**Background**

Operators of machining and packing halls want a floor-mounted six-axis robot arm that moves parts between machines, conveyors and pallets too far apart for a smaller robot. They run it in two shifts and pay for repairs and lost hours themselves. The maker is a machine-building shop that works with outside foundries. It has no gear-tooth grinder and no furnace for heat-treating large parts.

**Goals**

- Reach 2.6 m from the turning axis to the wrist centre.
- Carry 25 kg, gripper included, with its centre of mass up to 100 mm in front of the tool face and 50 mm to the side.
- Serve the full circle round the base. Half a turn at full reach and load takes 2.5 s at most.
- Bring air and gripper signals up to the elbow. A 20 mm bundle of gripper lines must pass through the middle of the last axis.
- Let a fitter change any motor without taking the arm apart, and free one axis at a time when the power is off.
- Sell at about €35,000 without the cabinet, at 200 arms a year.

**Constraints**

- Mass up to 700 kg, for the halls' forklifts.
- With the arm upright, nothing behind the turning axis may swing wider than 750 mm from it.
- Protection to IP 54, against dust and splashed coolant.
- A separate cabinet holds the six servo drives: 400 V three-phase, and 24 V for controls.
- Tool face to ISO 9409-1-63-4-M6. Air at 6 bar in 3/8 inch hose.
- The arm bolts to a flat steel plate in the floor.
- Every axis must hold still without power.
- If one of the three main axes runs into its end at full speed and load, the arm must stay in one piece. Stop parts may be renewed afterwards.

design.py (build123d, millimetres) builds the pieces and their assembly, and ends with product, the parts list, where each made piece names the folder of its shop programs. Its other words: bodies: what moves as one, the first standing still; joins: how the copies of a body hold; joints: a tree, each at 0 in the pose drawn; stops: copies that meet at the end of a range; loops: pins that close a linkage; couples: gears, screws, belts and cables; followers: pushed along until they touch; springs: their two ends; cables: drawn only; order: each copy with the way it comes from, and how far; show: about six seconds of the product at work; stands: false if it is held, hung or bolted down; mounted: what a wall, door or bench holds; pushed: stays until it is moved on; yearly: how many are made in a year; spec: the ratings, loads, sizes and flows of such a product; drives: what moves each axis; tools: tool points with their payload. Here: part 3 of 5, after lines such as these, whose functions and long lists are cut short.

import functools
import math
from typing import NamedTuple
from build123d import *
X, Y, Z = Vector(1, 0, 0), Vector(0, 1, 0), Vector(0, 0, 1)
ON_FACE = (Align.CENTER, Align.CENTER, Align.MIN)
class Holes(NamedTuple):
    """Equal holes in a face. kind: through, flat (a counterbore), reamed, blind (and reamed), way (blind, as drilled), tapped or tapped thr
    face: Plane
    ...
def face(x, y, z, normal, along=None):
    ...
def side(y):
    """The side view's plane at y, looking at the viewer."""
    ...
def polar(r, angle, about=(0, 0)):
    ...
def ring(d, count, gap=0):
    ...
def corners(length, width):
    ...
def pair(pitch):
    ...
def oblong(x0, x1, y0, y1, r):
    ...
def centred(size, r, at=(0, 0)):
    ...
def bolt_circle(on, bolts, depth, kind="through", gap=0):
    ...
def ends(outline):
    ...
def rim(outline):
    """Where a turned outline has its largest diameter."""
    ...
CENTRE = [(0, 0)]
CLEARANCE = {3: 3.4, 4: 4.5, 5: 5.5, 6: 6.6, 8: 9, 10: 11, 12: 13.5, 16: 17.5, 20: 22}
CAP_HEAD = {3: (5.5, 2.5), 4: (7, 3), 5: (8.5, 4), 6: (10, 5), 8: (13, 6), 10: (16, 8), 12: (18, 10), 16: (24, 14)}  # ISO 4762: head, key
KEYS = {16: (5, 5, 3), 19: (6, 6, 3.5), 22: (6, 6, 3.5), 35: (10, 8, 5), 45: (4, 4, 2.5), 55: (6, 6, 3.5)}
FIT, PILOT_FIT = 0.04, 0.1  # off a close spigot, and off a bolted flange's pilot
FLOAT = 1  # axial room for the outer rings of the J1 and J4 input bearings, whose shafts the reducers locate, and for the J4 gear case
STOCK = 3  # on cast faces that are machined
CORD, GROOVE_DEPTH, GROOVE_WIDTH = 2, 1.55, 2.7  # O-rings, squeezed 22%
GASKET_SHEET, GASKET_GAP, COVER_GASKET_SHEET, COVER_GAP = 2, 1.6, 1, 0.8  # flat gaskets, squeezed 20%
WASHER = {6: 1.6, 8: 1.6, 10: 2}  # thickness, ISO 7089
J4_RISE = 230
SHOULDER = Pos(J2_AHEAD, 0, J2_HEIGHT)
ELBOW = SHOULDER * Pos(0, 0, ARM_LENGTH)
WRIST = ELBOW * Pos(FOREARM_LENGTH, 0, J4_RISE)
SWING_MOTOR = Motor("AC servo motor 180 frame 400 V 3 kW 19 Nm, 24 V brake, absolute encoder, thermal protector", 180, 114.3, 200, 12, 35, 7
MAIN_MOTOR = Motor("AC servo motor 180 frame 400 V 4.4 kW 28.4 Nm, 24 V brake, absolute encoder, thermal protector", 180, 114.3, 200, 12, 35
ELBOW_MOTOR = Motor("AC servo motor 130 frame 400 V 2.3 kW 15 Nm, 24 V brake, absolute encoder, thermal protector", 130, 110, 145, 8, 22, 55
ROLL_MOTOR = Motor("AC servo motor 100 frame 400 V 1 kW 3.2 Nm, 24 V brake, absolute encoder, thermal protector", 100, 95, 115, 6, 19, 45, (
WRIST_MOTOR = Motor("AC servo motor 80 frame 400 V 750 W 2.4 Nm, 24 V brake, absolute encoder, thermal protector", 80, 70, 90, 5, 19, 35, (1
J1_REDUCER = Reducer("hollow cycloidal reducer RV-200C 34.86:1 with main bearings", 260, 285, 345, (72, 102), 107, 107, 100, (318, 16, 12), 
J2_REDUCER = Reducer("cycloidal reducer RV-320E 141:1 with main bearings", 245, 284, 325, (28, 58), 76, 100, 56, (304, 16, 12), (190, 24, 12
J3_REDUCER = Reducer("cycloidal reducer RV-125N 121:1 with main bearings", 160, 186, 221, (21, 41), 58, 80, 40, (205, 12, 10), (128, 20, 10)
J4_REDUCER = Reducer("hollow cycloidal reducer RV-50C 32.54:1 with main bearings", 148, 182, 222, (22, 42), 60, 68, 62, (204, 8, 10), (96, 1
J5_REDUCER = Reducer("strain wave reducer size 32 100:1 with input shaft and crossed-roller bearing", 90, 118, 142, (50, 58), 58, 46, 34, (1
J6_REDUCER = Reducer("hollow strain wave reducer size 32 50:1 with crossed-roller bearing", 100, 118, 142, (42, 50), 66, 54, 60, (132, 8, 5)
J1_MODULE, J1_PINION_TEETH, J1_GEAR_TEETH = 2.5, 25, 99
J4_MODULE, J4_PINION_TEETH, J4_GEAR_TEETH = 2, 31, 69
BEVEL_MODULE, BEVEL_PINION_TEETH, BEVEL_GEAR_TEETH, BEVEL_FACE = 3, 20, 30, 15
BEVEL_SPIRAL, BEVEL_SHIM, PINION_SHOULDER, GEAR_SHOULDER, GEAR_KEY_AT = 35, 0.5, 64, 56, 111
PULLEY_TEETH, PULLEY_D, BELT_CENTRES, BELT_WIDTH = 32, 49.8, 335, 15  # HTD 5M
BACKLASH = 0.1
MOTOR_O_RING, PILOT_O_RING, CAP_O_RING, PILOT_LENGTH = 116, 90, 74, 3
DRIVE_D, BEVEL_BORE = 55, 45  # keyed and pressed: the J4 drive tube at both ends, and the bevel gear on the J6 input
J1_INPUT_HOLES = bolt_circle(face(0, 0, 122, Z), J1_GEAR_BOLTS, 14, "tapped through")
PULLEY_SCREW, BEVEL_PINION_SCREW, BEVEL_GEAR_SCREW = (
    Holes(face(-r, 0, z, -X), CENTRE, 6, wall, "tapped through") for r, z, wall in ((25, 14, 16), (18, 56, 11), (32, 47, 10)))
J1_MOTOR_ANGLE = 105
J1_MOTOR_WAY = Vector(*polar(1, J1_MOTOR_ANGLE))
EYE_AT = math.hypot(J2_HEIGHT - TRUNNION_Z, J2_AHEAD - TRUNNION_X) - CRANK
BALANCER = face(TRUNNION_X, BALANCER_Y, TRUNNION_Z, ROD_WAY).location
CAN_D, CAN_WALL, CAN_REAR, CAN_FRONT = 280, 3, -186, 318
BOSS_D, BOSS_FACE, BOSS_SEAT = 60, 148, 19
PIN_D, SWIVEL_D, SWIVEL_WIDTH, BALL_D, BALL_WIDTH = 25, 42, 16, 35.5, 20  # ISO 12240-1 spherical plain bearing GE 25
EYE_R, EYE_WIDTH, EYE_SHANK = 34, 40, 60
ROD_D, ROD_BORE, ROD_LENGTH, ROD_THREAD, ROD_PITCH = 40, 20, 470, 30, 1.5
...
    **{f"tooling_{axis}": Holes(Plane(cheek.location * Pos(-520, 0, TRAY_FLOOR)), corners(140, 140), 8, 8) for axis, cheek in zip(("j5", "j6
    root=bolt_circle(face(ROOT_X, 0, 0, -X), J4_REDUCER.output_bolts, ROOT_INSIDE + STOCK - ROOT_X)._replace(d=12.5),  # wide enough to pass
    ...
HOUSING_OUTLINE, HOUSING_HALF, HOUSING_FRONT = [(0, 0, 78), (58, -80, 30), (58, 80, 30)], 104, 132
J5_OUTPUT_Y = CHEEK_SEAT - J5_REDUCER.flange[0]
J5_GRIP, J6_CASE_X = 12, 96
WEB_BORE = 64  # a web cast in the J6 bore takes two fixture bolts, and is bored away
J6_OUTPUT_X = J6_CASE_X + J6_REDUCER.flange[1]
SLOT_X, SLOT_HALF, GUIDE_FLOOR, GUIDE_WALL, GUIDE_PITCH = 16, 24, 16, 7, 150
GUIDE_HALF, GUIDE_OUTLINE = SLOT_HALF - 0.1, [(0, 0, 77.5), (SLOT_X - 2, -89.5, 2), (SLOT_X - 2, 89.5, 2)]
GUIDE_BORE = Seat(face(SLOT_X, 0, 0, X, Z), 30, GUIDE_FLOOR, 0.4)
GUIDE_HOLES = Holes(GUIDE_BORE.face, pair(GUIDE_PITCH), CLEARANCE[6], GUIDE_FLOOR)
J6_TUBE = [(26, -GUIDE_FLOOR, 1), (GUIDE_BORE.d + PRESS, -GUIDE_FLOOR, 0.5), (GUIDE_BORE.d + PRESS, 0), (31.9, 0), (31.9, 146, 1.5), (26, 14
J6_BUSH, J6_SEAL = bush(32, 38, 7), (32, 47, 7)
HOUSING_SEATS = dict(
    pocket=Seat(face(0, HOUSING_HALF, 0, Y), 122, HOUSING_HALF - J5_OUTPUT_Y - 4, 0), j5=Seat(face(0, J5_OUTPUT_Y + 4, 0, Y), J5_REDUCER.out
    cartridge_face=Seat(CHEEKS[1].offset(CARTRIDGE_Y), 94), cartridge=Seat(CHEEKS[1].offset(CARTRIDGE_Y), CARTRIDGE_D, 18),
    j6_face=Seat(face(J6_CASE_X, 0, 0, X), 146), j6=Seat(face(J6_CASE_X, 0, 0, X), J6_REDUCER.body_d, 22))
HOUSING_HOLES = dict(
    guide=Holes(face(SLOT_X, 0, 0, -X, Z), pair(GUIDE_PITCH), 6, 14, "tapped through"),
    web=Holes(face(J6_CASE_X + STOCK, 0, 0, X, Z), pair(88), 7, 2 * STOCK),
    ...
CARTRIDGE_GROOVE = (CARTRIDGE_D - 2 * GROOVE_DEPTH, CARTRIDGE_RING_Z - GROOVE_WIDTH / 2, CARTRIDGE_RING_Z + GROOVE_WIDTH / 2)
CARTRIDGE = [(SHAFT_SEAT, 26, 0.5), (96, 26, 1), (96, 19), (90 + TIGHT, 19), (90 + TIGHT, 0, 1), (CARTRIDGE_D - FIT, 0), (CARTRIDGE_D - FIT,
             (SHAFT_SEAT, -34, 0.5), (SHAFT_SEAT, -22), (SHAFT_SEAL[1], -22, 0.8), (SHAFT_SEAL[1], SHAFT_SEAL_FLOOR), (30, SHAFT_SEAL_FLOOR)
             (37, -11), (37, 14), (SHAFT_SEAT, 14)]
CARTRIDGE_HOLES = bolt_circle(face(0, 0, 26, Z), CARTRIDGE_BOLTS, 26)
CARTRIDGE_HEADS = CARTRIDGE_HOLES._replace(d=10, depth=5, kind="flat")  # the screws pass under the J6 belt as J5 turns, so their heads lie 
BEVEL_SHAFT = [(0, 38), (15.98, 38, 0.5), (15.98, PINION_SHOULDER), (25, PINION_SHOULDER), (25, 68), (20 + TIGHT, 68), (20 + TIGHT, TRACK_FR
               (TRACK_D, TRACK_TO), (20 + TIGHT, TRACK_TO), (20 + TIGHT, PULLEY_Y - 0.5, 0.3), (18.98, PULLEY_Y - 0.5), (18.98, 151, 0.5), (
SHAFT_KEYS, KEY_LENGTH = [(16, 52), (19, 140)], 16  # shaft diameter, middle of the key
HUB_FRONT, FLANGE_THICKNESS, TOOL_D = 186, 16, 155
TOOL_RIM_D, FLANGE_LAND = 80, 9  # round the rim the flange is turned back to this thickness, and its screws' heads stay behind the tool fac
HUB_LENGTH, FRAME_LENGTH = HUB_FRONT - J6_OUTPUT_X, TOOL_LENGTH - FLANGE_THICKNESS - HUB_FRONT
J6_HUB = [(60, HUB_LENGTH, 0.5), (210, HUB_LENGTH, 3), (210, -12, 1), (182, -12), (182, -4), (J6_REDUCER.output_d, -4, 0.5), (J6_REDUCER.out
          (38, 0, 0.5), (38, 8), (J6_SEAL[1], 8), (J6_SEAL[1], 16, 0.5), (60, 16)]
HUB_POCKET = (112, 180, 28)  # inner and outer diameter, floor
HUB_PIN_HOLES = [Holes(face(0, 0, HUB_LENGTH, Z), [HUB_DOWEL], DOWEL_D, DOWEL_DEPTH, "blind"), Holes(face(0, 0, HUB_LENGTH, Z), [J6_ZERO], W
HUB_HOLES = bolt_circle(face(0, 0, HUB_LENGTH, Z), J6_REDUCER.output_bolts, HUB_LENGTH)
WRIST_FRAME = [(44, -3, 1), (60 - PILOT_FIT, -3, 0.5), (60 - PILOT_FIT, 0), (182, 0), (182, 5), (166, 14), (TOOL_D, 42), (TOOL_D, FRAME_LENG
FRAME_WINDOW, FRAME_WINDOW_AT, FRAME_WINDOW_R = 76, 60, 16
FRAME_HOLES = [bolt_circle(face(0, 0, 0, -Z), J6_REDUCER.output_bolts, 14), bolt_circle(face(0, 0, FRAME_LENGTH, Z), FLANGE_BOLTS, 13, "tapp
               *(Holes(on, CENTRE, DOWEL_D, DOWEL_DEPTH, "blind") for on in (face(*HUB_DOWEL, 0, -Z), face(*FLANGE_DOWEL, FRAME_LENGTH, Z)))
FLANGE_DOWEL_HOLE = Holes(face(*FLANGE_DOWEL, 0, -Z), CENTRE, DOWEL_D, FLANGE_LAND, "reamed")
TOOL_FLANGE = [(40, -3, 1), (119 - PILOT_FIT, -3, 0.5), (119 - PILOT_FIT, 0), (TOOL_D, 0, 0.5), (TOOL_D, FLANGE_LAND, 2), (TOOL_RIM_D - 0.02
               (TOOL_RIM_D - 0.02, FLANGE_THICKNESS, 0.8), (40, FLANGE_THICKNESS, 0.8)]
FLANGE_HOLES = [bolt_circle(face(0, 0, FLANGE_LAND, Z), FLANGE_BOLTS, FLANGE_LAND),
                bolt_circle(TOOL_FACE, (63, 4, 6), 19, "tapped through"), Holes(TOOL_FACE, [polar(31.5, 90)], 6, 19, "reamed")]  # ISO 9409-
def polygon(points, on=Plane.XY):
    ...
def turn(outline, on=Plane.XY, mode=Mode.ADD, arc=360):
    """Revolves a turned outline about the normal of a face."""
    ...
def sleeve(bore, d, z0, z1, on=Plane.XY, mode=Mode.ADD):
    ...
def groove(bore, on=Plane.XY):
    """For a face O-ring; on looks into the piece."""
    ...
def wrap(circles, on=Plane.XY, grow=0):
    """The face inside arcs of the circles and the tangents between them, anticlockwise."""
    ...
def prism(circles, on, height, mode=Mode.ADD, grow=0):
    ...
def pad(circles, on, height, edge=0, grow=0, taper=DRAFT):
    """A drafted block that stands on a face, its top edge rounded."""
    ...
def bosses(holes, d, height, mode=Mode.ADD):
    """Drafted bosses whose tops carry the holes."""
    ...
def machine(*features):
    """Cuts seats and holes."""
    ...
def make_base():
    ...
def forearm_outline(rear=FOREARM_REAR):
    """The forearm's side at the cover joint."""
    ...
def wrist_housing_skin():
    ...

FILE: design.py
@functools.cache
def wrist_housing_rooms():
    with BuildPart() as rooms:
        add([pad(HOUSING_OUTLINE, cheek, HOUSING_HALF - 9, 15, -LIGHT_WALL) for cheek in CHEEKS])
        sleeve(0, 150, J5_OUTPUT_Y - J5_GRIP, HOUSING_HALF, face(-8, 0, 0, Y), Mode.SUBTRACT)
        bosses(HOUSING_HOLES["j5_seats"]._replace(spots=CENTRE), 76, STOCK + 1, Mode.SUBTRACT)
        sleeve(0, 100, CARTRIDGE_Y - 17, HOUSING_HALF, CHEEKS[1], Mode.SUBTRACT)
        split(bisect_by=Plane.YZ.offset(J6_CASE_X - 21), keep=Keep.BOTTOM)
        for z0, z1 in ((66, 130), (-130, -66)):  # lands for the hose guide
            prism(oblong(-30, 30, z0, z1, 6), face(SLOT_X - 36, 0, 0, X), 50, Mode.SUBTRACT)
        turn([(0, 60), (112, 60), (112, J6_CASE_X - STOCK), (WEB_BORE, J6_CASE_X - STOCK), (WEB_BORE, J6_CASE_X + STOCK),
              (190, J6_CASE_X + STOCK, 3), (196, 140), (0, 140)], face(0, 0, 0, X, Z))
        sleeve(0, 116, J5_OUTPUT_Y + 4 + STOCK, 110, CHEEKS[0])
        sleeve(0, 62, 60, 110, CHEEKS[1])
        prism(oblong(-90, SLOT_X, -SLOT_HALF, SLOT_HALF, 6), Plane.XY.offset(-120), 240, grow=-STOCK)
        for name, height in (("grease", 12), ("vent", 12), ("j5_zero", 14), ("j6_zero", 36)):
            bosses(HOUSING_HOLES[name], 16, height, Mode.SUBTRACT)
    return rooms.part


def make_wrist_housing():
    with BuildPart() as housing:
        add(wrist_housing_skin())
        add(wrist_housing_rooms(), mode=Mode.SUBTRACT)
        with Locations(HOUSING_HOLES["guide"].face):
            Box(240, 2 * SLOT_HALF, 100, align=ON_FACE, mode=Mode.SUBTRACT)
        machine(*HOUSING_SEATS.values(), *HOUSING_HOLES.values())
    return housing.part


# ================================================================ turned pieces
def turned(outline, *features):
    with BuildPart() as piece:
        turn(outline)
        if features:
            machine(*features)
    return piece.part


def make_can_tube():
    with BuildPart() as tube:
        sleeve(CAN_D - 2 * CAN_WALL, CAN_D, CAN_REAR, CAN_FRONT, face(0, 0, 0, Z, -Y))
        machine(*CAN_HOLES)
    return tube.part


def make_can_head():
    return turned(CAN_HEAD)


def make_can_ring():
    return turned(CAN_RING, RING_HOLES)


def make_can_lid():
    return turned(CAN_LID, *LID_HOLES)


def make_trunnion_boss():
    return turned(TRUNNION_BOSS)


def make_trunnion_pin():
    return turned(TRUNNION_PIN, *TRUNNION_HOLES)


def make_rod_pin():
    return turned(ROD_PIN, ROD_PIN_RECESS, ROD_PIN_HOLES)


def make_piston():
    return turned(PISTON)


def make_piston_rod():
    with BuildPart() as rod:
        turn(ROD)
        for z in (-RELIEF_WIDTH, ROD_LENGTH):
            sleeve(RELIEF_D, ROD_D, z, z + RELIEF_WIDTH, mode=Mode.SUBTRACT)
        machine(ROD_LOCK_HOLE)
    return rod.part


def make_rod_bush():
    with BuildPart() as guide:
        turn(ROD_BUSH)
        sleeve(0, *GREASE_GROOVE, mode=Mode.SUBTRACT)
        machine(NIPPLE_HOLE)
    return guide.part


def make_guide_rod():
    return turned(GUIDE_ROD, GUIDE_THREAD)


def make_stop_pin():
    return grooved(STOP_PIN, STOP_PIN_GROOVE)

def make_j1_guard_tube():
    return turned(J1_TUBE)


def make_j4_guard_tube():
    return turned(J4_TUBE)


def make_j6_guard_tube():
    return turned(J6_TUBE)


def make_j4_bush():
    return turned(J4_BUSH)


def make_j6_bush():
    return turned(J6_BUSH)


def grooved(outline, rim_groove, *ports):
    root, z0, z1 = rim_groove
    with BuildPart() as disc:
        add(turned(outline, *ports))
        sleeve(root, root + 4 * GROOVE_DEPTH, z0, z1, mode=Mode.SUBTRACT)
    return disc.part


def make_gear_case_lid():
    return grooved(CASE_LID, LID_GROOVE)


def make_gear_case_dish():
    return grooved(CASE_DISH, DISH_GROOVE, *DISH_PORTS)


def make_gear_case_pipe():
    return tube(PIPE_BORE, PIPE_D, PIPE_LENGTH)


def make_j4_cap():
    with BuildPart() as cap:
        turn(J4_CAP)
        groove(CAP_O_RING)
        machine(J4_CAP_HOLES)
    return cap.part


def make_j4_drive_tube():
    with BuildPart() as tube:
        turn(DRIVE_TUBE)
        for middle in DRIVE_KEYS:
            key(DRIVE_D, middle, KEY_LENGTH, Mode.SUBTRACT)
    return tube.part


def make_bevel_cartridge():
    return grooved(CARTRIDGE, CARTRIDGE_GROOVE, CARTRIDGE_HOLES, CARTRIDGE_HEADS)


def key(shaft, middle, length, mode=Mode.ADD):
    """A DIN 6885 A key on the +x side of a shaft along z."""
    width, height, sunk = KEYS[shaft]
    prism([(0, u, width / 2) for u, _ in pair(length - width)], face(shaft / 2 - sunk, 0, middle, X), height, mode)


def keyway_top(shaft):
    _, height, sunk = KEYS[shaft]
    return shaft / 2 + height - sunk + 0.3


def keyway(shaft, z0, z1):
    with Locations((0, 0, z0)):
        Box(keyway_top(shaft), KEYS[shaft][0], z1 - z0, align=(Align.MIN, Align.CENTER, Align.MIN), mode=Mode.SUBTRACT)


def make_bevel_shaft():
    with BuildPart() as shaft:
        turn(BEVEL_SHAFT)
        for d, middle in SHAFT_KEYS:
            key(d, middle, KEY_LENGTH, Mode.SUBTRACT)
    return shaft.part


def make_j6_hub():
    inner, outer, floor = HUB_POCKET
    with BuildPart() as hub:
        turn(J6_HUB)
        sleeve(inner, outer, -5, floor, mode=Mode.SUBTRACT)
        machine(HUB_HOLES, *HUB_PIN_HOLES)
    return hub.part


def make_wrist_frame():
    with BuildPart() as frame:
        turn(WRIST_FRAME, face(0, 0, 0, Z, -Y))
        prism(centred((FRAME_WINDOW, FRAME_WINDOW), FRAME_WINDOW_R), face(-100, 0, FRAME_WINDOW_AT, X), 200, Mode.SUBTRACT)
        machine(*FRAME_HOLES)
    return frame.part


def make_tool_flange():
    return turned(TOOL_FLANGE, *FLANGE_HOLES, FLANGE_DOWEL_HOLE)


# ================================================================ bought spur gears
def tooth_gap(module, teeth, skew=0):
    """The gap between two 20 degree involute teeth, centred on +x. skew bows it, as a flat cut through spiral bevel teeth shows it."""
    pitch = module * teeth / 2
    base, root, top = pitch * math.cos(math.radians(20)), pitch - 1.25 * module, pitch + 1.2 * module

    def half_angle(r):
        roll = [math.tan(a) - a for a in (math.acos(min(base / r, 1)), math.radians(20))]
        return math.degrees(math.pi / (2 * teeth) + BACKLASH / (2 * pitch) + roll[0] - roll[1])

    def flank(r, way):
        x, y = polar(r, way * half_angle(r))
        return x, y + skew * ((x - pitch) ** 2 + y ** 2)

    start = max(base, root)
    radii = [start + (top - start) * (k / 5) ** 1.5 for k in range(6)]
    lower, upper = ([flank(r, way) for r in radii] for way in (-1, 1))
    floor = [upper[0], *([flank(root, way) for way in (1, -1)] if root < base else []), lower[0]]
    lines = [Edge.make_line(a, b) for a, b in zip(floor, floor[1:])]
    return Face(Wire([Edge.make_spline(lower), Edge.make_line(lower[-1], upper[-1]), Edge.make_spline(upper[::-1]), *lines]))


def spur_teeth(module, teeth, z0, z1):
    gap = Solid.extrude(Pos(0, 0, z0) * tooth_gap(module, teeth), Z * (z1 - z0))
    with PolarLocations(0, teeth, 180 / teeth):
        add(gap, mode=Mode.SUBTRACT)


def make_j1_centre_gear():
    with BuildPart() as gear:
        turn(J1_GEAR)
        machine(*J1_GEAR_HOLES)
        spur_teeth(J1_MODULE, J1_GEAR_TEETH, *rim(J1_GEAR))
    return gear.part


def make_j1_pinion():
    with BuildPart() as pinion:
        turn(J1_PINION)
        keyway(SWING_MOTOR.shaft, *ends(J1_PINION))
        machine(J1_PINION_SCREW)
        spur_teeth(J1_MODULE, J1_PINION_TEETH, *rim(J1_PINION))
    return pinion.part


def make_j4_centre_gear():
    with BuildPart() as gear:
        turn(J4_GEAR)
        keyway(DRIVE_D, *ends(J4_GEAR))
        spur_teeth(J4_MODULE, J4_GEAR_TEETH, *rim(J4_GEAR))
    return gear.part


def make_j4_pinion():
    with BuildPart() as pinion:
        turn(J4_PINION)
        keyway(ROLL_MOTOR.shaft, *ends(J4_PINION))
        machine(J4_PINION_SCREW)
        spur_teeth(J4_MODULE, J4_PINION_TEETH, *rim(J4_PINION))
    return pinion.part


# ================================================================ milled, cut and bent pieces
def plate(circles, thickness, *features):
    with BuildPart() as piece:
        prism(circles, Plane.XY, thickness)
        machine(*features)
    return piece.part


def through(spots, d, thickness):
    return Holes(Plane.XY.offset(thickness), spots, d, thickness)


def make_rod_eye():
    with BuildPart() as eye:
        extrude(wrap(EYE_OUTLINE), EYE_WIDTH / 2, both=True)
        machine(EYE_BORE, EYE_SHOULDER, EYE_THREAD, EYE_PIN_HOLE)
    return eye.part


def make_clamp_block():
    with BuildPart() as block:
        Box(*BLOCK_SIZE, align=ON_FACE)
        machine(BLOCK_HOLES)
    return block.part


def make_arm_clamp_block():
    length, width, height = BLOCK_SIZE
    with BuildPart() as block:
        with Locations((0, BLOCK_TAIL / 2)):
            Box(length, width + BLOCK_TAIL, height, align=ON_FACE)
        machine(BLOCK_HOLES, TAIL_HOLES)
    return block.part


def saddle_over(d):
    r, t = d / 2, SADDLE_SHEET
    with BuildPart() as saddle:
        with BuildSketch(Plane.XZ) as strap:
            with Locations((0, r)):
                Circle(r + t)
            split(bisect_by=Plane.XZ.offset(-r), keep=Keep.BOTTOM)
            Rectangle(2 * (r + t), r, align=(Align.CENTER, Align.MIN))
            Rectangle(SADDLE_LENGTH, t, align=(Align.CENTER, Align.MIN))
            SlotCenterToCenter(2 * r, 2 * r, rotation=90, mode=Mode.SUBTRACT)
            fillet([v for v in strap.vertices() if abs(abs(v.X) - r - t) < 0.01 and v.Y < 2 * t], SADDLE_BEND)
            fillet([v for v in strap.vertices() if abs(abs(v.X) - r) < 0.01 and v.Y < t], SADDLE_BEND + t)
        extrude(amount=SADDLE_WIDTH / 2, both=True)
        machine(SADDLE_HOLES)
    return saddle.part


def make_saddle():
    return saddle_over(CONDUIT_D)


def make_guide_saddle():
    return saddle_over(SLIDE_D)


def make_chafe_plate():
    return plate(CHAFE_PLATE, CHAFE_SHEET, through(CLAMP_SPOTS, CLEARANCE[6], CHAFE_SHEET), through(CHAFE_SCREW, CLEARANCE[5], CHAFE_SHEET))


def make_gland_plate():
    return turned([(GLAND_BORE, 0), (GLAND_D, 0), (GLAND_D, GLAND_SHEET), (GLAND_BORE, GLAND_SHEET)], through(TURRET_HOLES["gland"].spots, CLEARANCE[5], GLAND_SHEET))


def make_harness_tray():
    return turned([(0, 0), (TRAY_D, 0), (TRAY_D, TRAY_SHEET), (0, TRAY_SHEET)], through(BASE_HOLES["tray"].spots, CLEARANCE[5], TRAY_SHEET))


def make_stop_lever():
    return plate(LEVER_OUTLINE, LEVER_SHEET, LEVER_BORE)


def make_connector_plate():
    with BuildPart() as panel:
        prism(centred(PLATE_SIZE, 8), Plane.XY, PLATE_SHEET)
        for socket in (POWER, SIGNAL):
            prism(centred(socket.cutout, 2, socket.spot), Plane.XY, PLATE_SHEET, Mode.SUBTRACT)
        prism(centred(CELL_WINDOW, 5, BOARD_AT), Plane.XY, PLATE_SHEET, Mode.SUBTRACT)
        machine(through(BASE_HOLES["plate"].spots, CLEARANCE[6], PLATE_SHEET), *PLATE_TAPS.values())
    return panel.part


def gasket(outline, opening, spots, screw, sheet=GASKET_SHEET, inset=0):
    with BuildPart() as frame:
        prism(outline, Plane.XY, sheet)
        prism(opening, Plane.XY, sheet, Mode.SUBTRACT, -inset)
        machine(through(spots, CLEARANCE[screw], sheet))
    return frame.part


def make_plate_gasket():
    return gasket(centred(PLATE_SIZE, 8), centred(OPENING, 12), BASE_HOLES["plate"].spots, 6)


def make_cell_lid_gasket():
    return gasket(centred(CELL_LID_SIZE, 4), centred(CELL_WINDOW, 5), CELL_LID_SPOTS + BOARD_SPOTS, 4)


def make_hatch_gasket():
    return gasket(centred(HATCH_SIZE, 12), centred(HATCH_OPENING, 12), HATCH_SPOTS, 5)


def make_fork_gasket():
    return gasket(centred(FORK_PLATE_SIZE, 12), centred(FORK_OPENING, 16), FORK_PLATE_SPOTS, 5)


def make_cover_gasket():
    return gasket(forearm_outline(), forearm_outline(), COVER_SPOTS, 4, COVER_GASKET_SHEET, RIM_WIDTH)


def make_cell_lid():
    return plate(centred(CELL_LID_SIZE, 4), LID_SHEET, through(CELL_LID_SPOTS, CLEARANCE[4], LID_SHEET))


def make_forearm_hatch():
    return plate(centred(HATCH_SIZE, 12), LID_SHEET, through(HATCH_SPOTS, CLEARANCE[5], LID_SHEET))


def make_fork_plate():
    return plate(centred(FORK_PLATE_SIZE, 12), LID_SHEET, through(FORK_PLATE_SPOTS, CLEARANCE[5], LID_SHEET), through(CENTRE, HOSE_HOLE, LID_SHEET))


def make_motor_plate():
    with BuildPart() as carrier:
        prism(centred(MOTOR_PLATE_SIZE, 12, (MOTOR_PLATE_SHIFT, 0)), Plane.XY, MOTOR_PLATE_SHEET)
        for slot in MOTOR_PLATE_SLOTS:  # to tension the belt
            prism(slot, Plane.XY, MOTOR_PLATE_SHEET, Mode.SUBTRACT)
        machine(through(CENTRE, MOTOR_PLATE_BORE, MOTOR_PLATE_SHEET), MOTOR_PLATE_TAPS)
    return carrier.part


def make_elbow_bracket():
    r, t = BRACKET_BEND, BRACKET_SHEET
    with BuildPart() as bracket:
        extrude(polygon(BRACKET_OUTLINE), t, dir=Z)
        for start, end in BRACKET_EDGES:
            way = (end - start).normalized()
            with BuildSketch(Plane(end, x_dir=way.cross(Z), z_dir=-way)):
                with Locations((0, -r)):
                    Circle(r + t)
                    Circle(r, mode=Mode.SUBTRACT)
                    Rectangle(r + t, r + t, align=Align.MIN, mode=Mode.INTERSECT)
                with Locations((r, -r)):
                    Rectangle(t, BRACKET_FLANGE, align=(Align.MIN, Align.MAX))
            extrude(amount=(end - start).length)
        machine(through(BRACKET_SPOTS, CLEARANCE[6], t), *BRACKET_HOLES.values())
    return bracket.part


def make_hose_guide():
    """Bedded in sealant, it closes the wrist's gear room; it leads the user's tool hoses from the J5 axis through J6."""
    with BuildPart() as guide:
        extrude(wrap(GUIDE_OUTLINE, side(0)), GUIDE_HALF, both=True)
        with Locations(HOUSING_HOLES["guide"].face.offset(GUIDE_FLOOR)):
            Box(240, 2 * (SLOT_HALF - GUIDE_WALL), 100, align=ON_FACE, mode=Mode.SUBTRACT)
        machine(GUIDE_BORE, GUIDE_HOLES)
    return guide.part


def make_brake_board():
    return plate(centred(BOARD_SIZE, BOARD_CORNER), BOARD_THICKNESS, through(BOARD_SPOTS, 3.2, BOARD_THICKNESS))


def make_battery_board():
    return plate(centred(BOARD_SIZE, BOARD_CORNER), BOARD_THICKNESS, through(BOARD_SPOTS, 3.2, BOARD_THICKNESS), through(HOLDER_SPOTS, 2.65, BOARD_THICKNESS))


def tube(bore, d, length):
    return turned([(bore, 0), (d, 0), (d, length), (bore, length)])


def make_outer_spring():
    return tube(OUTER_SPRING["outer"] - 2 * OUTER_SPRING["wire"], OUTER_SPRING["outer"], OUTER_SPRING["fitted_length"])


def make_inner_spring():
    return tube(INNER_SPRING["outer"] - 2 * INNER_SPRING["wire"], INNER_SPRING["outer"], INNER_SPRING["fitted_length"])


# ================================================================ bought drives
def motor_shell(motor, z0, z1):
    """A square frame, fluted at the corners for the screws."""
    prism(centred((motor.frame, motor.frame), 8), Plane.XY.offset(z0), z1 - z0)
    flute = motor.circle / math.sqrt(2) - CAP_HEAD[motor.screw][0] - 4
    for spot in corners(flute + 60, flute + 60):
        prism(centred((60, 60), motor.screw, spot), Plane.XY.offset(z0), z1 - z0, Mode.SUBTRACT)


def motor_plugs(motor):
    """The mouths of the power and brake socket, and of the encoder socket."""
    _, stator, brake, encoder = motor.ends
    return face(motor.frame / 2 + motor.plug, 0, stator - motor.plug, X), face(motor.frame / 2 + 6, 0, (brake + encoder) / 2, X)


def make_stator(motor):
    flange, end = motor.ends[:2]
    with BuildPart() as stator:
        motor_shell(motor, flange, end)
        prism(centred((motor.frame, motor.frame), 8), Plane.XY, flange)
        turn([(0, -PILOT_LENGTH), (motor.pilot - FIT, -PILOT_LENGTH, 0.5), (motor.pilot - FIT, 0), (0, 0)])
        sleeve(0, motor.plug + 4, -motor.plug, 0, motor_plugs(motor)[0])
        sleeve(0, motor.frame * 0.56, flange, end, mode=Mode.SUBTRACT)
        sleeve(0, motor.shaft + 0.06, -PILOT_LENGTH, flange, mode=Mode.SUBTRACT)
        if motor.frame > 100:
            groove(MOTOR_O_RING)
        machine(bolt_circle(Plane.XY.offset(flange), (motor.circle, 4, motor.screw), flange))
    return stator.part


def make_brake(motor):
    start, end = motor.ends[1:3]
    with BuildPart() as brake:
        motor_shell(motor, start, end)
        sleeve(0, motor.shaft + 0.06, start, end, mode=Mode.SUBTRACT)
        sleeve(0, motor.frame * 0.7, start + 11.8, start + 18.2, mode=Mode.SUBTRACT)
    return brake.part


def make_encoder(motor):
    start, end = motor.ends[2:]
    d = motor.frame * 0.82
    with BuildPart() as encoder:
        turn([(0, start), (d, start), (d, end, 3), (0, end)])
        sleeve(0, 18, -motor.frame / 4, 0, motor_plugs(motor)[1])
        sleeve(0, d - 8, start, end - 6, mode=Mode.SUBTRACT)
    return encoder.part


def make_rotor(motor):
    flange, stator, brake, _ = motor.ends
    with BuildPart() as rotor:
        turn([(0, -motor.shaft_length), (motor.shaft, -motor.shaft_length, 0.8), (motor.shaft, brake + 12), (0, brake + 12)])
        sleeve(0, motor.frame * 0.55, flange + 8, stator - 8)  # magnets
        sleeve(0, motor.frame * 0.68, stator + 12, stator + 18)  # brake disc
        sleeve(0, motor.frame * 0.5, brake + 10, brake + 12)  # code disc
        key(motor.shaft, -0.62 * motor.shaft_length, 0.6 * motor.shaft_length)
    return rotor.part


def case_holes(reducer):
    start, end = reducer.flange
    return bolt_circle(Plane.XY.offset(end), reducer.case_bolts, end - start, "tapped through" if reducer.bolt_seat else "through")


def output_holes(reducer):
    if reducer.bolt_seat:
        return bolt_circle(face(0, 0, 0, -Z), reducer.output_bolts, reducer.length, gap=reducer.bolt_gap)
    return bolt_circle(face(0, 0, 0, -Z), reducer.output_bolts, math.ceil(1.6 * reducer.output_bolts[2]) + 2, "tapped")


def race(reducer, play=0):
    """Where the bearings and the gearing lie between case, output and input."""
    return 0.45 * reducer.length - play, 0.7 * reducer.length + play


def seal_face(reducer):
    return Plane.XY.offset(reducer.flange[1]) if reducer.case_end > reducer.flange[1] else face(0, 0, reducer.flange[0], -Z)


def make_reducer_case(reducer, input_d=0):
    bore = reducer.output_d
    with BuildPart() as case:
        turn([(bore, 9), (reducer.body_d - PILOT_FIT, 9, 1), (reducer.body_d - PILOT_FIT, reducer.case_end, 1), (bore, reducer.case_end)])
        sleeve(bore, reducer.flange_d, *reducer.flange)
        sleeve(bore - 10, bore + 2, *race(reducer))
        if input_d:
            sleeve(input_d + 0.06, bore + 2, reducer.length + 1, reducer.case_end - 1)
        sleeve(reducer.body_d - PILOT_FIT, reducer.body_d + 2 * GROOVE_WIDTH, -GROOVE_DEPTH, 0, seal_face(reducer), Mode.SUBTRACT)
        machine(case_holes(reducer))
    return case.part


def make_reducer_output(reducer):
    d = reducer.output_d - PILOT_FIT
    with BuildPart() as output:
        turn([(reducer.bore, 0), (d, 0, 0.8), (d, reducer.length), (reducer.bore, reducer.length)])
        sleeve(d - 10, d + 2, *race(reducer, FIT), mode=Mode.SUBTRACT)
        sleeve(0, reducer.bore + 8, *race(reducer, FIT), mode=Mode.SUBTRACT)
        machine(output_holes(reducer))
        if reducer.output_ring:
            groove(reducer.output_ring)
        if reducer.bolt_seat:
            circle, count, thread = reducer.output_bolts
            machine(Holes(Plane.XY.offset(reducer.length), ring(circle, count, reducer.bolt_gap), CAP_HEAD[thread][0] + 2, reducer.length - reducer.bolt_seat, "flat"))
    return output.part


def make_reducer_input(reducer, outline, hub=0, shaft=0, holes=None, key_seat=None):
    """The input gear or wave generator: a hub of that bore has a keyway, a shaft of that size a key."""
    with BuildPart() as rotor:
        turn(outline)
        sleeve(reducer.bore - 2, reducer.bore + 7.9, *race(reducer))
        if hub:
            keyway(hub, outline[-1][1], ends(outline)[1])
        if shaft:
            key(shaft, ends(outline)[1] - 11, KEY_LENGTH)
        if key_seat:
            key(*key_seat, KEY_LENGTH, Mode.SUBTRACT)
        if holes:
            machine(holes)
    return rotor.part


def make_bevel(teeth, mate, bore, hub_end, set_screw, hand):
    """A spiral bevel gear whose apex is the origin; hand: 1 right, -1 left."""
    cone = math.atan2(teeth, mate)
    along, out = Vector(math.sin(cone), 0, math.cos(cone)), Vector(math.cos(cone), 0, -math.sin(cone))
    heel = BEVEL_MODULE * math.hypot(teeth, mate) / 2
    toe, virtual = 1 - BEVEL_FACE / heel, teeth / math.cos(cone)
    rim_points = [(along * heel + out * height * BEVEL_MODULE) * size for size, height in ((toe, -1.6), (toe, 1), (1, 1), (1, -2))]
    rim_outline = [(2 * p.X, p.Z) for p in rim_points]
    hub, slope = 2 * abs(set_screw.face.origin.X), hand * math.tan(math.radians(BEVEL_SPIRAL))
    gap = Plane(along * heel - out * virtual * BEVEL_MODULE / 2, x_dir=out, z_dir=along) * tooth_gap(BEVEL_MODULE, virtual, slope / (2 * heel))
    sizes = [toe - 0.05 + (1.1 - toe) * k / 4 for k in range(5)]
    wind = math.degrees(slope / math.sin(cone))
    tapered = Solid.make_loft([scale(gap, size, about=(0, 0, 0)).wire().rotate(Axis.Z, wind * math.log(size)) for size in sizes])
    with BuildPart() as bevel:
        turn([(bore, rim_outline[0][1]), *rim_outline, (hub, rim_outline[-1][1]), (hub, hub_end, 1), (bore, hub_end)])
        keyway(bore, 0, hub_end)
        machine(set_screw)
        with PolarLocations(0, teeth, 180 / teeth):
            add(tapered, mode=Mode.SUBTRACT)
    return bevel.part


def make_pulley(flanges=()):
    """Only the motor's pulley has flanges: the slack belt slides on over the joint's."""
    bore = WRIST_MOTOR.shaft
    with BuildPart() as pulley:
        turn([(bore, 0), (26, 0), (26, 4), (PULLEY_D, 4), (PULLEY_D, 23), (bore, 23)])
        with BuildSketch(Plane.XY.offset(4)):
            with PolarLocations(PULLEY_D / 2 - 0.6, PULLEY_TEETH):
                Circle(1.6)
        extrude(amount=19, mode=Mode.SUBTRACT)
        for z in flanges:
            sleeve(40, 54, z, z + 1)
        keyway(bore, 0, 23)
        machine(PULLEY_SCREW)
    return pulley.part


def make_belt():
    pulleys = [(0, 0, PULLEY_D / 2), (*WRIST_MOTOR_AT, PULLEY_D / 2)]
    with BuildPart() as belt:
        prism(pulleys, Plane.XY, BELT_WIDTH, grow=1.7)
        prism(pulleys, Plane.XY, BELT_WIDTH, Mode.SUBTRACT)
    return belt.part


# ================================================================ standard parts
def ball_track(bore, d, width, play=0):
    land, track = (round(bore + share * (d - bore)) + 2 * play for share in (0.32, 0.6))
    z0, z1 = width / 3 - play, 2 * width / 3 + play
    return [(land, z0), (track, z0), (track, z1), (land, z1)]


def make_inner_ring(bore, d, width):
    track = ball_track(bore, d, width)
    return turned([(bore, 0), (track[0][0], 0), *track, (track[0][0], width), (bore, width)])


def make_outer_ring(bore, d, width):
    track = ball_track(bore, d, width, 0.05)[::-1]
    inside = track[0][0]
    return turned([(inside, 0.3), (inside + 5, 0.3), (inside + 5, 0), (d, 0), (d, width), (inside + 5, width), (inside + 5, width - 0.3), (inside, width - 0.3), *track])


def make_swivel_ball():
    with BuildPart() as ball:
        Sphere(BALL_D / 2)
        sleeve(PIN_D, SWIVEL_D, -BALL_WIDTH / 2, BALL_WIDTH / 2, mode=Mode.INTERSECT)
    return ball.part


def make_swivel_race():
    with BuildPart() as outer:
        sleeve(PIN_D, SWIVEL_D, -SWIVEL_WIDTH / 2, SWIVEL_WIDTH / 2)
        Sphere((BALL_D + FIT) / 2, mode=Mode.SUBTRACT)
    return outer.part


def make_lip_seal(bore, d, width):
    return turned([(d - 4, 0), (d + 0.2, 0, 0.5), (d + 0.2, width), (bore + 2, width), (bore - 0.4, 2), (bore + 3, 1), (bore + 5, width - 2), (d - 4, width - 2)])


def make_o_ring(bore, cord=CORD):
    with BuildPart() as o_ring:
        Torus((bore + cord) / 2, cord / 2)
    return o_ring.part


def make_grommet():
    return turned([(0, 0), (30, 0), (30, -3), (48, -3, 1), (48, 0), (HOSE_HOLE, 0), (HOSE_HOLE, LID_SHEET), (48, LID_SHEET), (48, LID_SHEET + 3, 1),
                   (30, LID_SHEET + 3, 1), (30, 1), (0, 1)])


def make_tube_grommet(guard_tube, bore=0, leads=()):
    """Lines a guard tube's mouth; with leads, it closes it and grips them."""
    d = guard_tube[0][0]
    return turned([(bore, -3), (d + 3.5, -3, 0.5), (d + 3.5, 0), (d + 0.6, 0), (d + 0.6, 12, 1), (bore, 12)],
                  *(Holes(Plane.XY.offset(12), [(z, y)], size, 15) for *_, size, y, z in leads))


def hexagon(across, z, height, mode=Mode.ADD):
    extrude(polygon([polar(across / math.sqrt(3), 60 * k) for k in range(6)], Plane.XY.offset(z)), height, dir=Z, mode=mode)


def socketed(outline, across, depth):
    """A turned screw with a hexagon socket."""
    with BuildPart() as screw:
        turn(outline)
        hexagon(across, ends(outline)[1], -depth, Mode.SUBTRACT)
    return screw.part


def shank(d, length):
    return [(0, -length), (d, -length, min(0.12 * d, 0.6)), (d, 0)]


@functools.cache
def make_screw(d, length):
    head, across = CAP_HEAD[d]
    return socketed([*shank(d, length), (head, 0), (head, d, d / 10), (0, d)], across, 0.55 * d)


@functools.cache
def make_button_screw(d, length):
    return socketed([*shank(d, length), (1.9 * d, 0), (1.9 * d, 0.08 * d), (1.72 * d, 0.22 * d), (0.76 * d, 0.55 * d), (0, 0.55 * d)], 0.6 * d, 0.33 * d)


@functools.cache
def make_washer_screw(d, length):
    (head, across), t = CAP_HEAD[d], WASHER[d]
    return socketed([*shank(d, length - t), (2 * d, 0), (2 * d, t), (head, t), (head, t + d, d / 10), (0, t + d)], across, 0.55 * d)


@functools.cache
def make_shear_screw(d, length):
    """As fitted: the hexagon has broken off its smooth head."""
    head = CAP_HEAD[d][0]
    return turned([*shank(d, length), (head, 0), (head - 2, 0.65 * d), (0, 0.65 * d)])


def make_set_screw(d, length):
    return socketed([*shank(d, length), (0, 0)], d / 2, 0.39 * length)


def make_grease_plug():
    return socketed([*shank(8, 8), (12, 0), (12, 3, 0.4), (0, 3)], 4, 4)

def make_drain_plug():
    return socketed([*shank(14, 10), (0, 0)], 7, 5)


def make_shoulder_screw():
    return socketed([*shank(12, 18), (PIVOT_D - FIT, 0), (PIVOT_D - FIT, 20), (24, 20), (24, 31, 1), (0, 31)], 8, 6)


def make_nipple():
    with BuildPart() as nipple:
        turn([*shank(6, 5), (0, 0)])
        hexagon(7, 0, 3)
        turn([(0, 1), (2, 1), (5, 3), (0, 3)], mode=Mode.SUBTRACT)
    return nipple.part


def make_nut(d, across, height, collar=0):
    with BuildPart() as nut:
        hexagon(across, 0, height)
        turn([(d, 0), (1.15 * across, 0, 0.5), (1.15 * across, height, 0.5), (d, height)], mode=Mode.INTERSECT)
        if collar:
            turn([(d, height), (0.94 * across, height), (0.94 * across, height + collar, 0.7), (d, height + collar)])
    return nut.part


def make_earth_lug():
    with BuildPart() as lug:
        prism([(0, 0, 5), (-9, 0, 2.5)], Plane.XY, 1)
        sleeve(0, 5, 7, LUG_LENGTH, face(0, 0, LUG_RISE, -X))
        machine(through(CENTRE, 5.3, 1))
    return lug.part


def make_lock_nut():
    with BuildPart() as nut:
        turn([(ROD_THREAD, 0), (44, 0, 0.5), (44, 7, 0.5), (38, 7), (38, 11, 1), (ROD_THREAD, 11)])
        with PolarLocations(22, 4):
            Box(4, 5, 20, mode=Mode.SUBTRACT)
    return nut.part


def make_key(shaft, middle):
    with BuildPart() as feather:
        key(shaft, middle, KEY_LENGTH)
    return feather.part


def make_buffer():
    return turned([(10.5, 0), (BUFFER_D, 0), (BUFFER_D, BUFFER_LENGTH, 2), (18, BUFFER_LENGTH), (18, BUFFER_GRIP), (10.5, BUFFER_GRIP)])


def make_damper():
    """Two pads under a steel strap; their feet stay clear of the casting."""
    length, width, height = ABUTMENT
    with BuildPart() as damper:
        prism(DAMPER, Plane.XY.offset(1), height + DAMPER_GRIP - 1)
        Box(length + PILOT_FIT, width, height, align=ON_FACE, mode=Mode.SUBTRACT)
        chamfer(damper.edges().filter_by(Axis.Y).group_by(Axis.Z)[0], 1)
        machine(Holes(Plane.XY.offset(height + DAMPER_GRIP), DAMPER_SPOTS, CLEARANCE[5], DAMPER_GRIP))
    return damper.part


def make_harness_clamp():
    """One of its two halves."""
    length, width, height = HARNESS_CLAMP_SIZE
    spots = BASE_HOLES["harness"].spots
    return plate(centred((length, width), 4), height / 2, Holes(face(0, width / 2, height / 2, Y), CENTRE, HARNESS_D, width),
                 through(spots, CLEARANCE[6], height / 2), Holes(face(0, 0, 0, -Z), spots, 11, height - HARNESS_GRIP, "flat"))


def round_leads(outline):
    """Slit rubber with a way for each lead of J1."""
    low, high = ends(outline)
    return turned(outline, *(Holes(Plane.XY.offset(high), [(x, y)], d, high - low) for d, x, y in J1_LEADS.values()))


def make_harness_insert():
    d, width = HARNESS_D + 2, HARNESS_CLAMP_SIZE[1]  # the clamp squeezes it onto the leads
    return round_leads([(0, 0), (d, 0), (d, width), (0, width)])


def make_spacer():
    with BuildPart() as spacer:
        hexagon(5.5, 0, SPACER_LENGTH)
        sleeve(0, 3, -5, 0)
        sleeve(0, 3, SPACER_LENGTH - 7, SPACER_LENGTH, mode=Mode.SUBTRACT)
    return spacer.part


def make_socket(size):
    length, (across, along) = size.cutout[1], size.contacts
    with BuildPart() as socket:
        prism(centred((43, length + 28), 4), Plane.XY, 4)
        prism(centred((43, length + 8), 5), Plane.XY, 29)
        prism(centred((34, length - 1), 2), Plane.XY, -SOCKET_DEPTH)
        prism(centred((35, length - 1), 3), Plane.XY.offset(12), 17, Mode.SUBTRACT)
        with Locations((0, 0, 12)), GridLocations(28 / across, (length - 14) / along, across, along):
            Cylinder(5 / across, 10, align=ON_FACE)
        with Locations((0, 0, 16)), GridLocations(1, length - 40, 1, 2):  # latch pins
            Cylinder(3, 50, rotation=(0, 90, 0))
        machine(through(size.screws, CLEARANCE[4], 4))
    return socket.part


def make_panel_fitting(thread, height, mouth, bore=0):
    """A round socket, air union or push button with a hexagon collar."""
    with BuildPart() as fitting:
        hexagon(thread + 4, 0, 4)
        turn([*shank(thread, FITTING_DEPTH), (thread, height, 1), (0, height)])
        if mouth:
            sleeve(0, mouth, 4, height, mode=Mode.SUBTRACT)
        if bore:
            sleeve(0, bore, -FITTING_DEPTH, height, mode=Mode.SUBTRACT)
    return fitting.part


def make_conduit_flange():
    with BuildPart() as fitting:
        prism([(30, 0, 8), (0, 0, 24), (-30, 0, 8), (0, 0, 24)], Plane.XY, 5)
        turn([(0, -FLANGE_FITTING_LENGTH), (39, -FLANGE_FITTING_LENGTH, 2), (39, 0), (0, 0)])
        machine(through(TURRET_HOLES["breakout"].spots, CLEARANCE[6], 5))
    return fitting.part


def saddle_rib(d):
    """Keeps a sleeve between its two saddles."""
    half = (SADDLE_SPACING - SADDLE_WIDTH) / 2 - 0.4
    sleeve(d - 2, d + 6, -half, half)
    split(bisect_by=Plane.XZ.offset(-d / 2))


def make_slide_sleeve():
    with BuildPart() as slide:
        saddle_rib(SLIDE_D)
        turn([(CONDUIT_D + 2, -26, 2), (SLIDE_D - FIT, -26), (SLIDE_D - FIT, 26), (CONDUIT_D + 2, 26, 2)])
    return slide.part


def make_conduit_sleeve():
    with BuildPart() as end:
        saddle_rib(CONDUIT_D)
        turn([(0, -36), (39, -36, 2), (39, -31), (CONDUIT_D - FIT, -31), (CONDUIT_D - FIT, 36), (0, 36)])
    return end.part


# ================================================================ places
def at(frame, on, lift=0):
    return frame * on.offset(lift).location


def at_holes(frame, holes, lift=0):
    return [at(frame, holes.face, lift) * Pos(x, y) for x, y in holes.spots]


FLOOR = Location()
OVER = Rot(180, 0, 0)
J1 = face(0, 0, J1_OUTPUT_Z, Z, J1_MOTOR_WAY).location
J2, J3 = (at(frame, face(0, OUTPUT_Y, 0, Y)) for frame in (SHOULDER, ELBOW))
J4 = at(ELBOW, face(J4_OUTPUT_X, 0, J4_RISE, -X, Z))
J5 = at(WRIST, CHEEKS[0], J5_OUTPUT_Y)
J6 = at(WRIST, face(J6_OUTPUT_X, 0, 0, -X))
J5_SIDE, J6_SIDE = (at(WRIST, cheek) for cheek in CHEEKS)
J4_LINE, J6_LINE = at(ELBOW, face(0, 0, J4_RISE, X, Z)), at(WRIST, face(0, 0, 0, X))
M1, M2 = (at(FLOOR, TURRET_SEATS[seat].face) for seat in ("j1_motor", "j2_motor"))
M3, M4 = (at(ELBOW, ELBOW_SEATS[seat].face) for seat in ("j3_motor", "j4_motor"))
M5, M6 = (frame * Pos(*WRIST_MOTOR_AT, TRAY_FLOOR + 1) * OVER for frame in (J5_SIDE, J6_SIDE))
CASES = [place * Rot(0, 0, angle) for place, angle in ((M1, -90), (M2, 180), (M3, 180), (M4, 90), (M5, 180), (M6, 180))]  # sockets toward their leads
MOTORS = [SWING_MOTOR, MAIN_MOTOR, ELBOW_MOTOR, ROLL_MOTOR, WRIST_MOTOR, WRIST_MOTOR]
J1_ROTOR, J4_ROTOR = M1 * Rot(0, 0, J1_MOTOR_ANGLE), M4 * Rot(0, 0, -90)
J1_PINION_AT, J4_PINION_AT = J1_ROTOR * Pos(0, 0, -SWING_MOTOR.shaft_length), J4_ROTOR * Pos(0, 0, -ROLL_MOTOR.shaft_length)
J1_GEAR_AT, J4_GEAR_AT = J1 * Pos(0, 0, J1_GEAR_Z - J1_OUTPUT_Z), J4_LINE * Pos(0, 0, J4_GEAR_X)
J4_BEARING_AT, J4_CAP_AT = J4_LINE * Pos(0, 0, GEAR_WALL_X + CAP_SPIGOT + FLOAT), at(ELBOW, ELBOW_SEATS["bearing"].face)
BEVEL_SHAFT_AT = J6_SIDE * Rot(0, 0, 180 / BEVEL_PINION_TEETH)
PULLEYS = [place * Pos(0, 0, PULLEY_Y) for place in (J5_SIDE * Pos(*WRIST_MOTOR_AT), J5_SIDE, J6_SIDE * Pos(*WRIST_MOTOR_AT), BEVEL_SHAFT_AT)]
CARTRIDGE_AT = J6_SIDE * Pos(0, 0, CARTRIDGE_Y)
SHAFT_BEARINGS = [CARTRIDGE_AT * Pos(0, 0, z) for z in (-34, 14)]
J5_BEARING_AT = J6_SIDE * Pos(0, 0, CHEEK_INNER)
SET_SCREWS = [at(frame, holes.face, radius + 10 + holes.face.origin.X) for frame, holes, radius in (
    (J1_PINION_AT, J1_PINION_SCREW, SWING_MOTOR.shaft / 2), (J4_PINION_AT, J4_PINION_SCREW, ROLL_MOTOR.shaft / 2),
    (BEVEL_SHAFT_AT, BEVEL_PINION_SCREW, 8), (J6_LINE, BEVEL_GEAR_SCREW, BEVEL_BORE / 2),
    *((place, PULLEY_SCREW, WRIST_MOTOR.shaft / 2) for place in PULLEYS))]
SET_SCREWS += at_holes(FLOOR, TURRET_HOLES["stop_screw"], (STOP_PIN_GROOVE[0] - STOP_BOSS_D) / 2 + 10)
PANEL = face(BOX_REAR - GASKET_GAP, 0, PLATE_Z, -X, -Y).location
EARTHS = [PANEL * Pos(*EARTH_SPOT) * Rot(0, 0, 60) * OVER, *(place * Rot(0, 0, 180 * k) for k, place in enumerate(at_holes(FLOOR, BASE_HOLES["earth"])))]
BOARD_STACK = PANEL * Pos(*BOARD_AT) * OVER
BOARDS = [BOARD_STACK * Pos(0, 0, SPACER_LENGTH + k * (SPACER_LENGTH + BOARD_THICKNESS)) for k in range(2)]
BATTERY_BOARD, BRAKE_BOARD = BOARDS[0] * Pos(0, 0, BOARD_THICKNESS) * OVER, BOARDS[1]  # the cells face their lid
CELL_LID = PANEL * Pos(*BOARD_AT, PLATE_SHEET)
HARNESS_CLAMP = at(FLOOR, BASE_HOLES["harness"].face)
HARNESS_INSERT = at(HARNESS_CLAMP, face(0, -HARNESS_CLAMP_SIZE[1] / 2, HARNESS_CLAMP_SIZE[2] / 2, Y, Z))
GLAND = at(FLOOR, TURRET_SEATS["gland"].face)
BRACKET = at(ELBOW, side(BRACKET_Y))
EARTHS += [BRACKET * Pos(*BRACKET_HOLES["earth"].spots[0]) * Rot(0, 0, 190) * OVER]
BRACKET_UP, BRACKET_BACK = (Plane(at(BRACKET, flange)).z_dir for flange in (BRACKET_TOP, BRACKET_REAR))
BLOCKS = [at(FLOOR, TURRET_CLAMP, CHAFE_SHEET), *(at(SHOULDER, clamp) for clamp in ARM_CLAMPS)]
SADDLE_BEDS = [*(block * Pos(0, 0, BLOCK_SIZE[2]) for block in BLOCKS), at(BRACKET, BRACKET_HOLES["saddles"].face)]
SADDLES = [bed * Pos(0, y, 0) for bed in SADDLE_BEDS for y, _ in pair(SADDLE_SPACING)]
GRIPS = [bed * Pos(0, 0, d / 2) * Rot(-90, 0, 0) for bed, d in zip(SADDLE_BEDS, (CONDUIT_D, SLIDE_D, CONDUIT_D, CONDUIT_D))]  # z along the conduit
BREAKOUT = at(FLOOR, TURRET_HOLES["breakout"].face)
LID = BALANCER * Pos(0, 0, CAN_REAR)
BOSSES = [at(BALANCER, face(way * BOSS_FACE, 0, 0, X * way)) for way in (-1, 1)]
EYE = at(BALANCER, face(0, 0, EYE_AT, X))
SWIVELS = [*(boss * Pos(0, 0, SWIVEL_WIDTH / 2 - BOSS_SEAT) for boss in BOSSES), EYE]
ROD_BUSH_AT = BALANCER * Pos(0, 0, CAN_FRONT + ends(CAN_HEAD)[1])
J6_HUB_AT = J6_LINE * Pos(0, 0, J6_OUTPUT_X)
FORK_PLATE = at(WRIST, FOREARM_HOLES["fork_plate"].face, GASKET_GAP)
IN_GROOVE = Pos(0, 0, GROOVE_DEPTH / 2)
GREASE_PLUGS = [*at_holes(FLOOR, TURRET_HOLES["j1_grease"]), *at_holes(FLOOR, TURRET_HOLES["j2_grease"]), *at_holes(SHOULDER, ARM_HOLES["j3_port"]),
                *at_holes(ELBOW, ELBOW_HOLES["j3_grease"]), *at_holes(ELBOW, ELBOW_HOLES["j4_grease"]), *at_holes(ELBOW, ELBOW_HOLES["j4_vent"]), *at_holes(FLOOR, BASE_HOLES["boss"]),
                *at_holes(SHOULDER, ARM_HOLES["j2_port"])]
BLANKS = [*(place for name in ("near_bosses", "far_bosses", "rear_tooling") for place in at_holes(ELBOW, ELBOW_HOLES[name], -1)),
          *(place for name in ("j5_tooling", "j6_tooling", "grease", "vent") for place in at_holes(WRIST, HOUSING_HOLES[name], -0.5)),
          *at_holes(FLOOR, BASE_HOLES["tooling"], -0.5)]


def behind(frame, holes):
    """Places for nuts at the far ends of holes."""
    return [place * OVER for place in at_holes(frame, holes, -holes.depth)]


def mouths(place, guard_tube):
    low, high = ends(guard_tube)
    return [place * Pos(0, 0, low), place * Pos(0, 0, high) * OVER]


def sealing(place, reducer):
    return at(place, seal_face(reducer), -GROOVE_DEPTH / 2)


class Screws(NamedTuple):
    """Screws in a set of tapped holes; grip is what they clamp."""
    body: str
    frame: Location
    holes: Holes
    grip: float
    length: int
    kind: str = "Screw"

    @property
    def piece(self):
        return f"{self.kind} M{self.holes.d}x{self.length}"


CLAMP_GRIP = BLOCK_SIZE[2] + SADDLE_SHEET
# Cap screws are class 12.9. Every thread but those of the earth terminals is put in with a locking and sealing compound.
SCREWS = {
    "panel": Screws("base", FLOOR, BASE_HOLES["plate"], GASKET_GAP + PLATE_SHEET, 16),
    "sockets": Screws("base", PANEL, PLATE_TAPS["sockets"], 4, 8),
    "cell lid": Screws("base", PANEL, PLATE_TAPS["cell lid"], GASKET_GAP + LID_SHEET, 8),
    "harness": Screws("base", FLOOR, BASE_HOLES["harness"], HARNESS_GRIP, 70),
    "tray": Screws("base", FLOOR, BASE_HOLES["tray"], TRAY_SHEET, 12, "Button screw"),
    "earth": Screws("base", PANEL, PLATE_TAPS["earth"], 0, 16, "Earth stud"),
    "earth terminal": Screws("base", FLOOR, BASE_HOLES["earth"], 1.6, 12, "Button screw"),
    "J1 buffers": Screws("base", FLOOR, BASE_HOLES["buffers"], BUFFER_GRIP, 30),
    "boards": Screws("base", BRAKE_BOARD, Holes(Plane.XY, BOARD_SPOTS, 3, 7), BOARD_THICKNESS, 6),
    "J1 output": Screws("base", J1, output_holes(J1_REDUCER), J1_OUTPUT_Z - DECK_UNDERSIDE, 45),
    "J1 case": Screws("turret", FLOOR, TURRET_HOLES["j1_case"], 30, 50),
    "J1 gear": Screws("J1 gear", J1, J1_INPUT_HOLES, 24, 35),
    "J1 motor": Screws("turret", FLOOR, TURRET_HOLES["j1_motor"], SWING_MOTOR.ends[0], 35),
    "gland": Screws("turret", FLOOR, TURRET_HOLES["gland"], GLAND_SHEET, 12, "Button screw"),
    "chafe plate": Screws("turret", FLOOR, TURRET_HOLES["chafe"], CHAFE_SHEET, 12, "Button screw"),
    "J2 case": Screws("turret", J2, case_holes(J2_REDUCER), J2_RING, 60),
    "J2 motor": Screws("turret", FLOOR, TURRET_HOLES["j2_motor"], MAIN_MOTOR.ends[0], 35),
    "J2 damper": Screws("turret", FLOOR, TURRET_HOLES["damper"], DAMPER_GRIP, 12, "Button screw"),
    "near trunnion": Screws("turret", FLOOR, TURRET_HOLES["near_cap"], CAP_THICKNESS, 20),
    "far trunnion": Screws("turret", FLOOR, TURRET_HOLES["far_cap"], CAP_THICKNESS, 20),
    "turret clamp": Screws("turret", FLOOR, TURRET_HOLES["clamp"], CLAMP_GRIP + CHAFE_SHEET, 40),
    "breakout": Screws("turret", FLOOR, TURRET_HOLES["breakout"], 5, 16),
    "lid": Screws("can", LID, RING_HOLES, 9, 20, "Shear screw"),
    "guide rod": Screws("can", LID * Pos(0, 0, 3), GUIDE_THREAD, 14, 30),
    "J2 output": Screws("lower arm", SHOULDER, ARM_HOLES["j2"], J2_REDUCER.bolt_seat, 110),
    "J3 output": Screws("lower arm", SHOULDER, ARM_HOLES["j3"], J3_REDUCER.bolt_seat, 90),
    "rod pin": Screws("lower arm", SHOULDER, ARM_HOLES["cap"], CAP_THICKNESS, 20),
    "shoulder clamp": Screws("lower arm", SHOULDER, ARM_HOLES["shoulder_clamp"], CLAMP_GRIP, 35),
    "elbow clamp": Screws("lower arm", SHOULDER, ARM_HOLES["elbow_clamp"], CLAMP_GRIP, 35),
    "shoulder block": Screws("lower arm", SHOULDER, ARM_HOLES["shoulder_block"], BLOCK_SIZE[2], 35),
    "elbow block": Screws("lower arm", SHOULDER, ARM_HOLES["elbow_block"], BLOCK_SIZE[2], 35),
    "J3 damper": Screws("lower arm", SHOULDER, ARM_HOLES["damper"], DAMPER_GRIP, 12, "Button screw"),
    "J3 case": Screws("elbow", J3, case_holes(J3_REDUCER), J3_MOTOR_Y - J3_CASE_Y, 80, "Washer screw"),
    "J3 motor": Screws("elbow", ELBOW, ELBOW_HOLES["j3_motor"], ELBOW_MOTOR.ends[0], 25, "Washer screw"),
    "J4 case": Screws("elbow", ELBOW, ELBOW_HOLES["j4_case"], 20, 40),
    "J4 motor": Screws("elbow", ELBOW, ELBOW_HOLES["j4_motor"], ROLL_MOTOR.ends[0], 20),
    "J4 cap": Screws("elbow", ELBOW, ELBOW_HOLES["cap"], 10, 20),
    "bracket": Screws("elbow", ELBOW, ELBOW_HOLES["bracket"], BRACKET_SHEET, 16),
    "bracket clamp": Screws("elbow", BRACKET, BRACKET_HOLES["saddles"]._replace(d=6), SADDLE_SHEET, 16),
    "bracket earth": Screws("elbow", BRACKET, BRACKET_HOLES["earth"], 0, 16, "Earth stud"),
    "J4 output": Screws("forearm", J4, output_holes(J4_REDUCER), ROOT_INSIDE - ROOT_X, 30, "Washer screw"),
    "J5 case": Screws("forearm", WRIST, FOREARM_HOLES["j5"], 8, 20),
    "J5 motor": Screws("forearm", M5 * OVER, MOTOR_PLATE_TAPS, WRIST_MOTOR.ends[0], 16),
    "J6 motor": Screws("forearm", M6 * OVER, MOTOR_PLATE_TAPS, WRIST_MOTOR.ends[0], 16),
    "J5 plate": Screws("forearm", WRIST, FOREARM_HOLES["j5_plate"], MOTOR_PLATE_SHEET, 20, "Washer screw"),
    "J6 plate": Screws("forearm", WRIST, FOREARM_HOLES["j6_plate"], MOTOR_PLATE_SHEET, 20, "Washer screw"),
    "J5 cover": Screws("forearm", WRIST, FOREARM_HOLES["j5_cover"], COVER_GAP + COVER_GRIP, 16),
    "J6 cover": Screws("forearm", WRIST, FOREARM_HOLES["j6_cover"], COVER_GAP + COVER_GRIP, 16),
    "hatch": Screws("forearm", WRIST, FOREARM_HOLES["hatch"], GASKET_GAP + LID_SHEET, 12, "Button screw"),
    "fork plate": Screws("forearm", WRIST, FOREARM_HOLES["fork_plate"], GASKET_GAP + LID_SHEET, 12, "Button screw"),
    "J5 output": Screws("wrist", J5, output_holes(J5_REDUCER), J5_GRIP, 25, "Washer screw"),
    "cartridge": Screws("wrist", WRIST, HOUSING_HOLES["cartridge"], CARTRIDGE_HOLES.depth - CARTRIDGE_HEADS.depth, 30),
    "J6 case": Screws("wrist", WRIST, HOUSING_HOLES["j6"], 8, 20),
    "hose guide": Screws("wrist", WRIST, HOUSING_HOLES["guide"], GUIDE_FLOOR, 30, "Washer screw"),
    "J6 output": Screws("flange", J6, output_holes(J6_REDUCER), HUB_LENGTH + 14, 65),
    "tool flange": Screws("flange", J6_LINE * Pos(0, 0, HUB_FRONT), FRAME_HOLES[1], FLANGE_LAND, 20),
}


def screw_copies(d, length, kind="Screw"):
    shape = {"Screw": make_screw, "Washer screw": make_washer_screw, "Shear screw": make_shear_screw}.get(kind, make_button_screw)(d, length)
    return [place * shape for s in SCREWS.values() if s.piece == f"{kind} M{d}x{length}" for place in at_holes(s.frame, s.holes, s.grip)]


def placed(places, piece):
    return [place * piece for place in places]


if __name__ == "__main__":
    assembly = Compound(children=[
        FLOOR * make_base(),  # Base-1
        Pos(0, 0, J1_OUTPUT_Z) * make_j1_guard_tube(),  # J1 guard tube-1
        Pos(LEVER_X, 0, LEVER_Z + 0.1) * make_stop_lever(),  # Stop lever-1
        Pos(LEVER_X, 0, LEVER_Z - PIVOT_SUNK) * make_shoulder_screw(),  # Shoulder screw-1
        mouths(J1, J1_TUBE)[0] * make_tube_grommet(J1_TUBE, 57),  # J1 grommet-1
        *placed([HARNESS_CLAMP, HARNESS_CLAMP * Pos(0, 0, HARNESS_CLAMP_SIZE[2]) * OVER], make_harness_clamp()),  # Harness clamp
        HARNESS_INSERT * make_harness_insert(),  # Harness insert-1
        at(FLOOR, BASE_HOLES["tray"].face) * make_harness_tray(),  # Harness tray-1
        at(FLOOR, J1_DRAIN) * make_drain_plug(),  # Drain plug-1
        CELL_LID * make_cell_lid_gasket(),  # Cell lid gasket-1
        CELL_LID * Pos(0, 0, GASKET_GAP) * make_cell_lid(),  # Cell lid-1
        PANEL * Pos(0, 0, -GASKET_GAP) * make_plate_gasket(),  # Plate gasket-1
        PANEL * make_connector_plate(),  # Connector plate-1
        PANEL * Pos(*POWER.spot, PLATE_SHEET) * make_socket(POWER),  # Main socket-1
        PANEL * Pos(*SIGNAL.spot, PLATE_SHEET) * make_socket(SIGNAL),  # Encoder socket-1
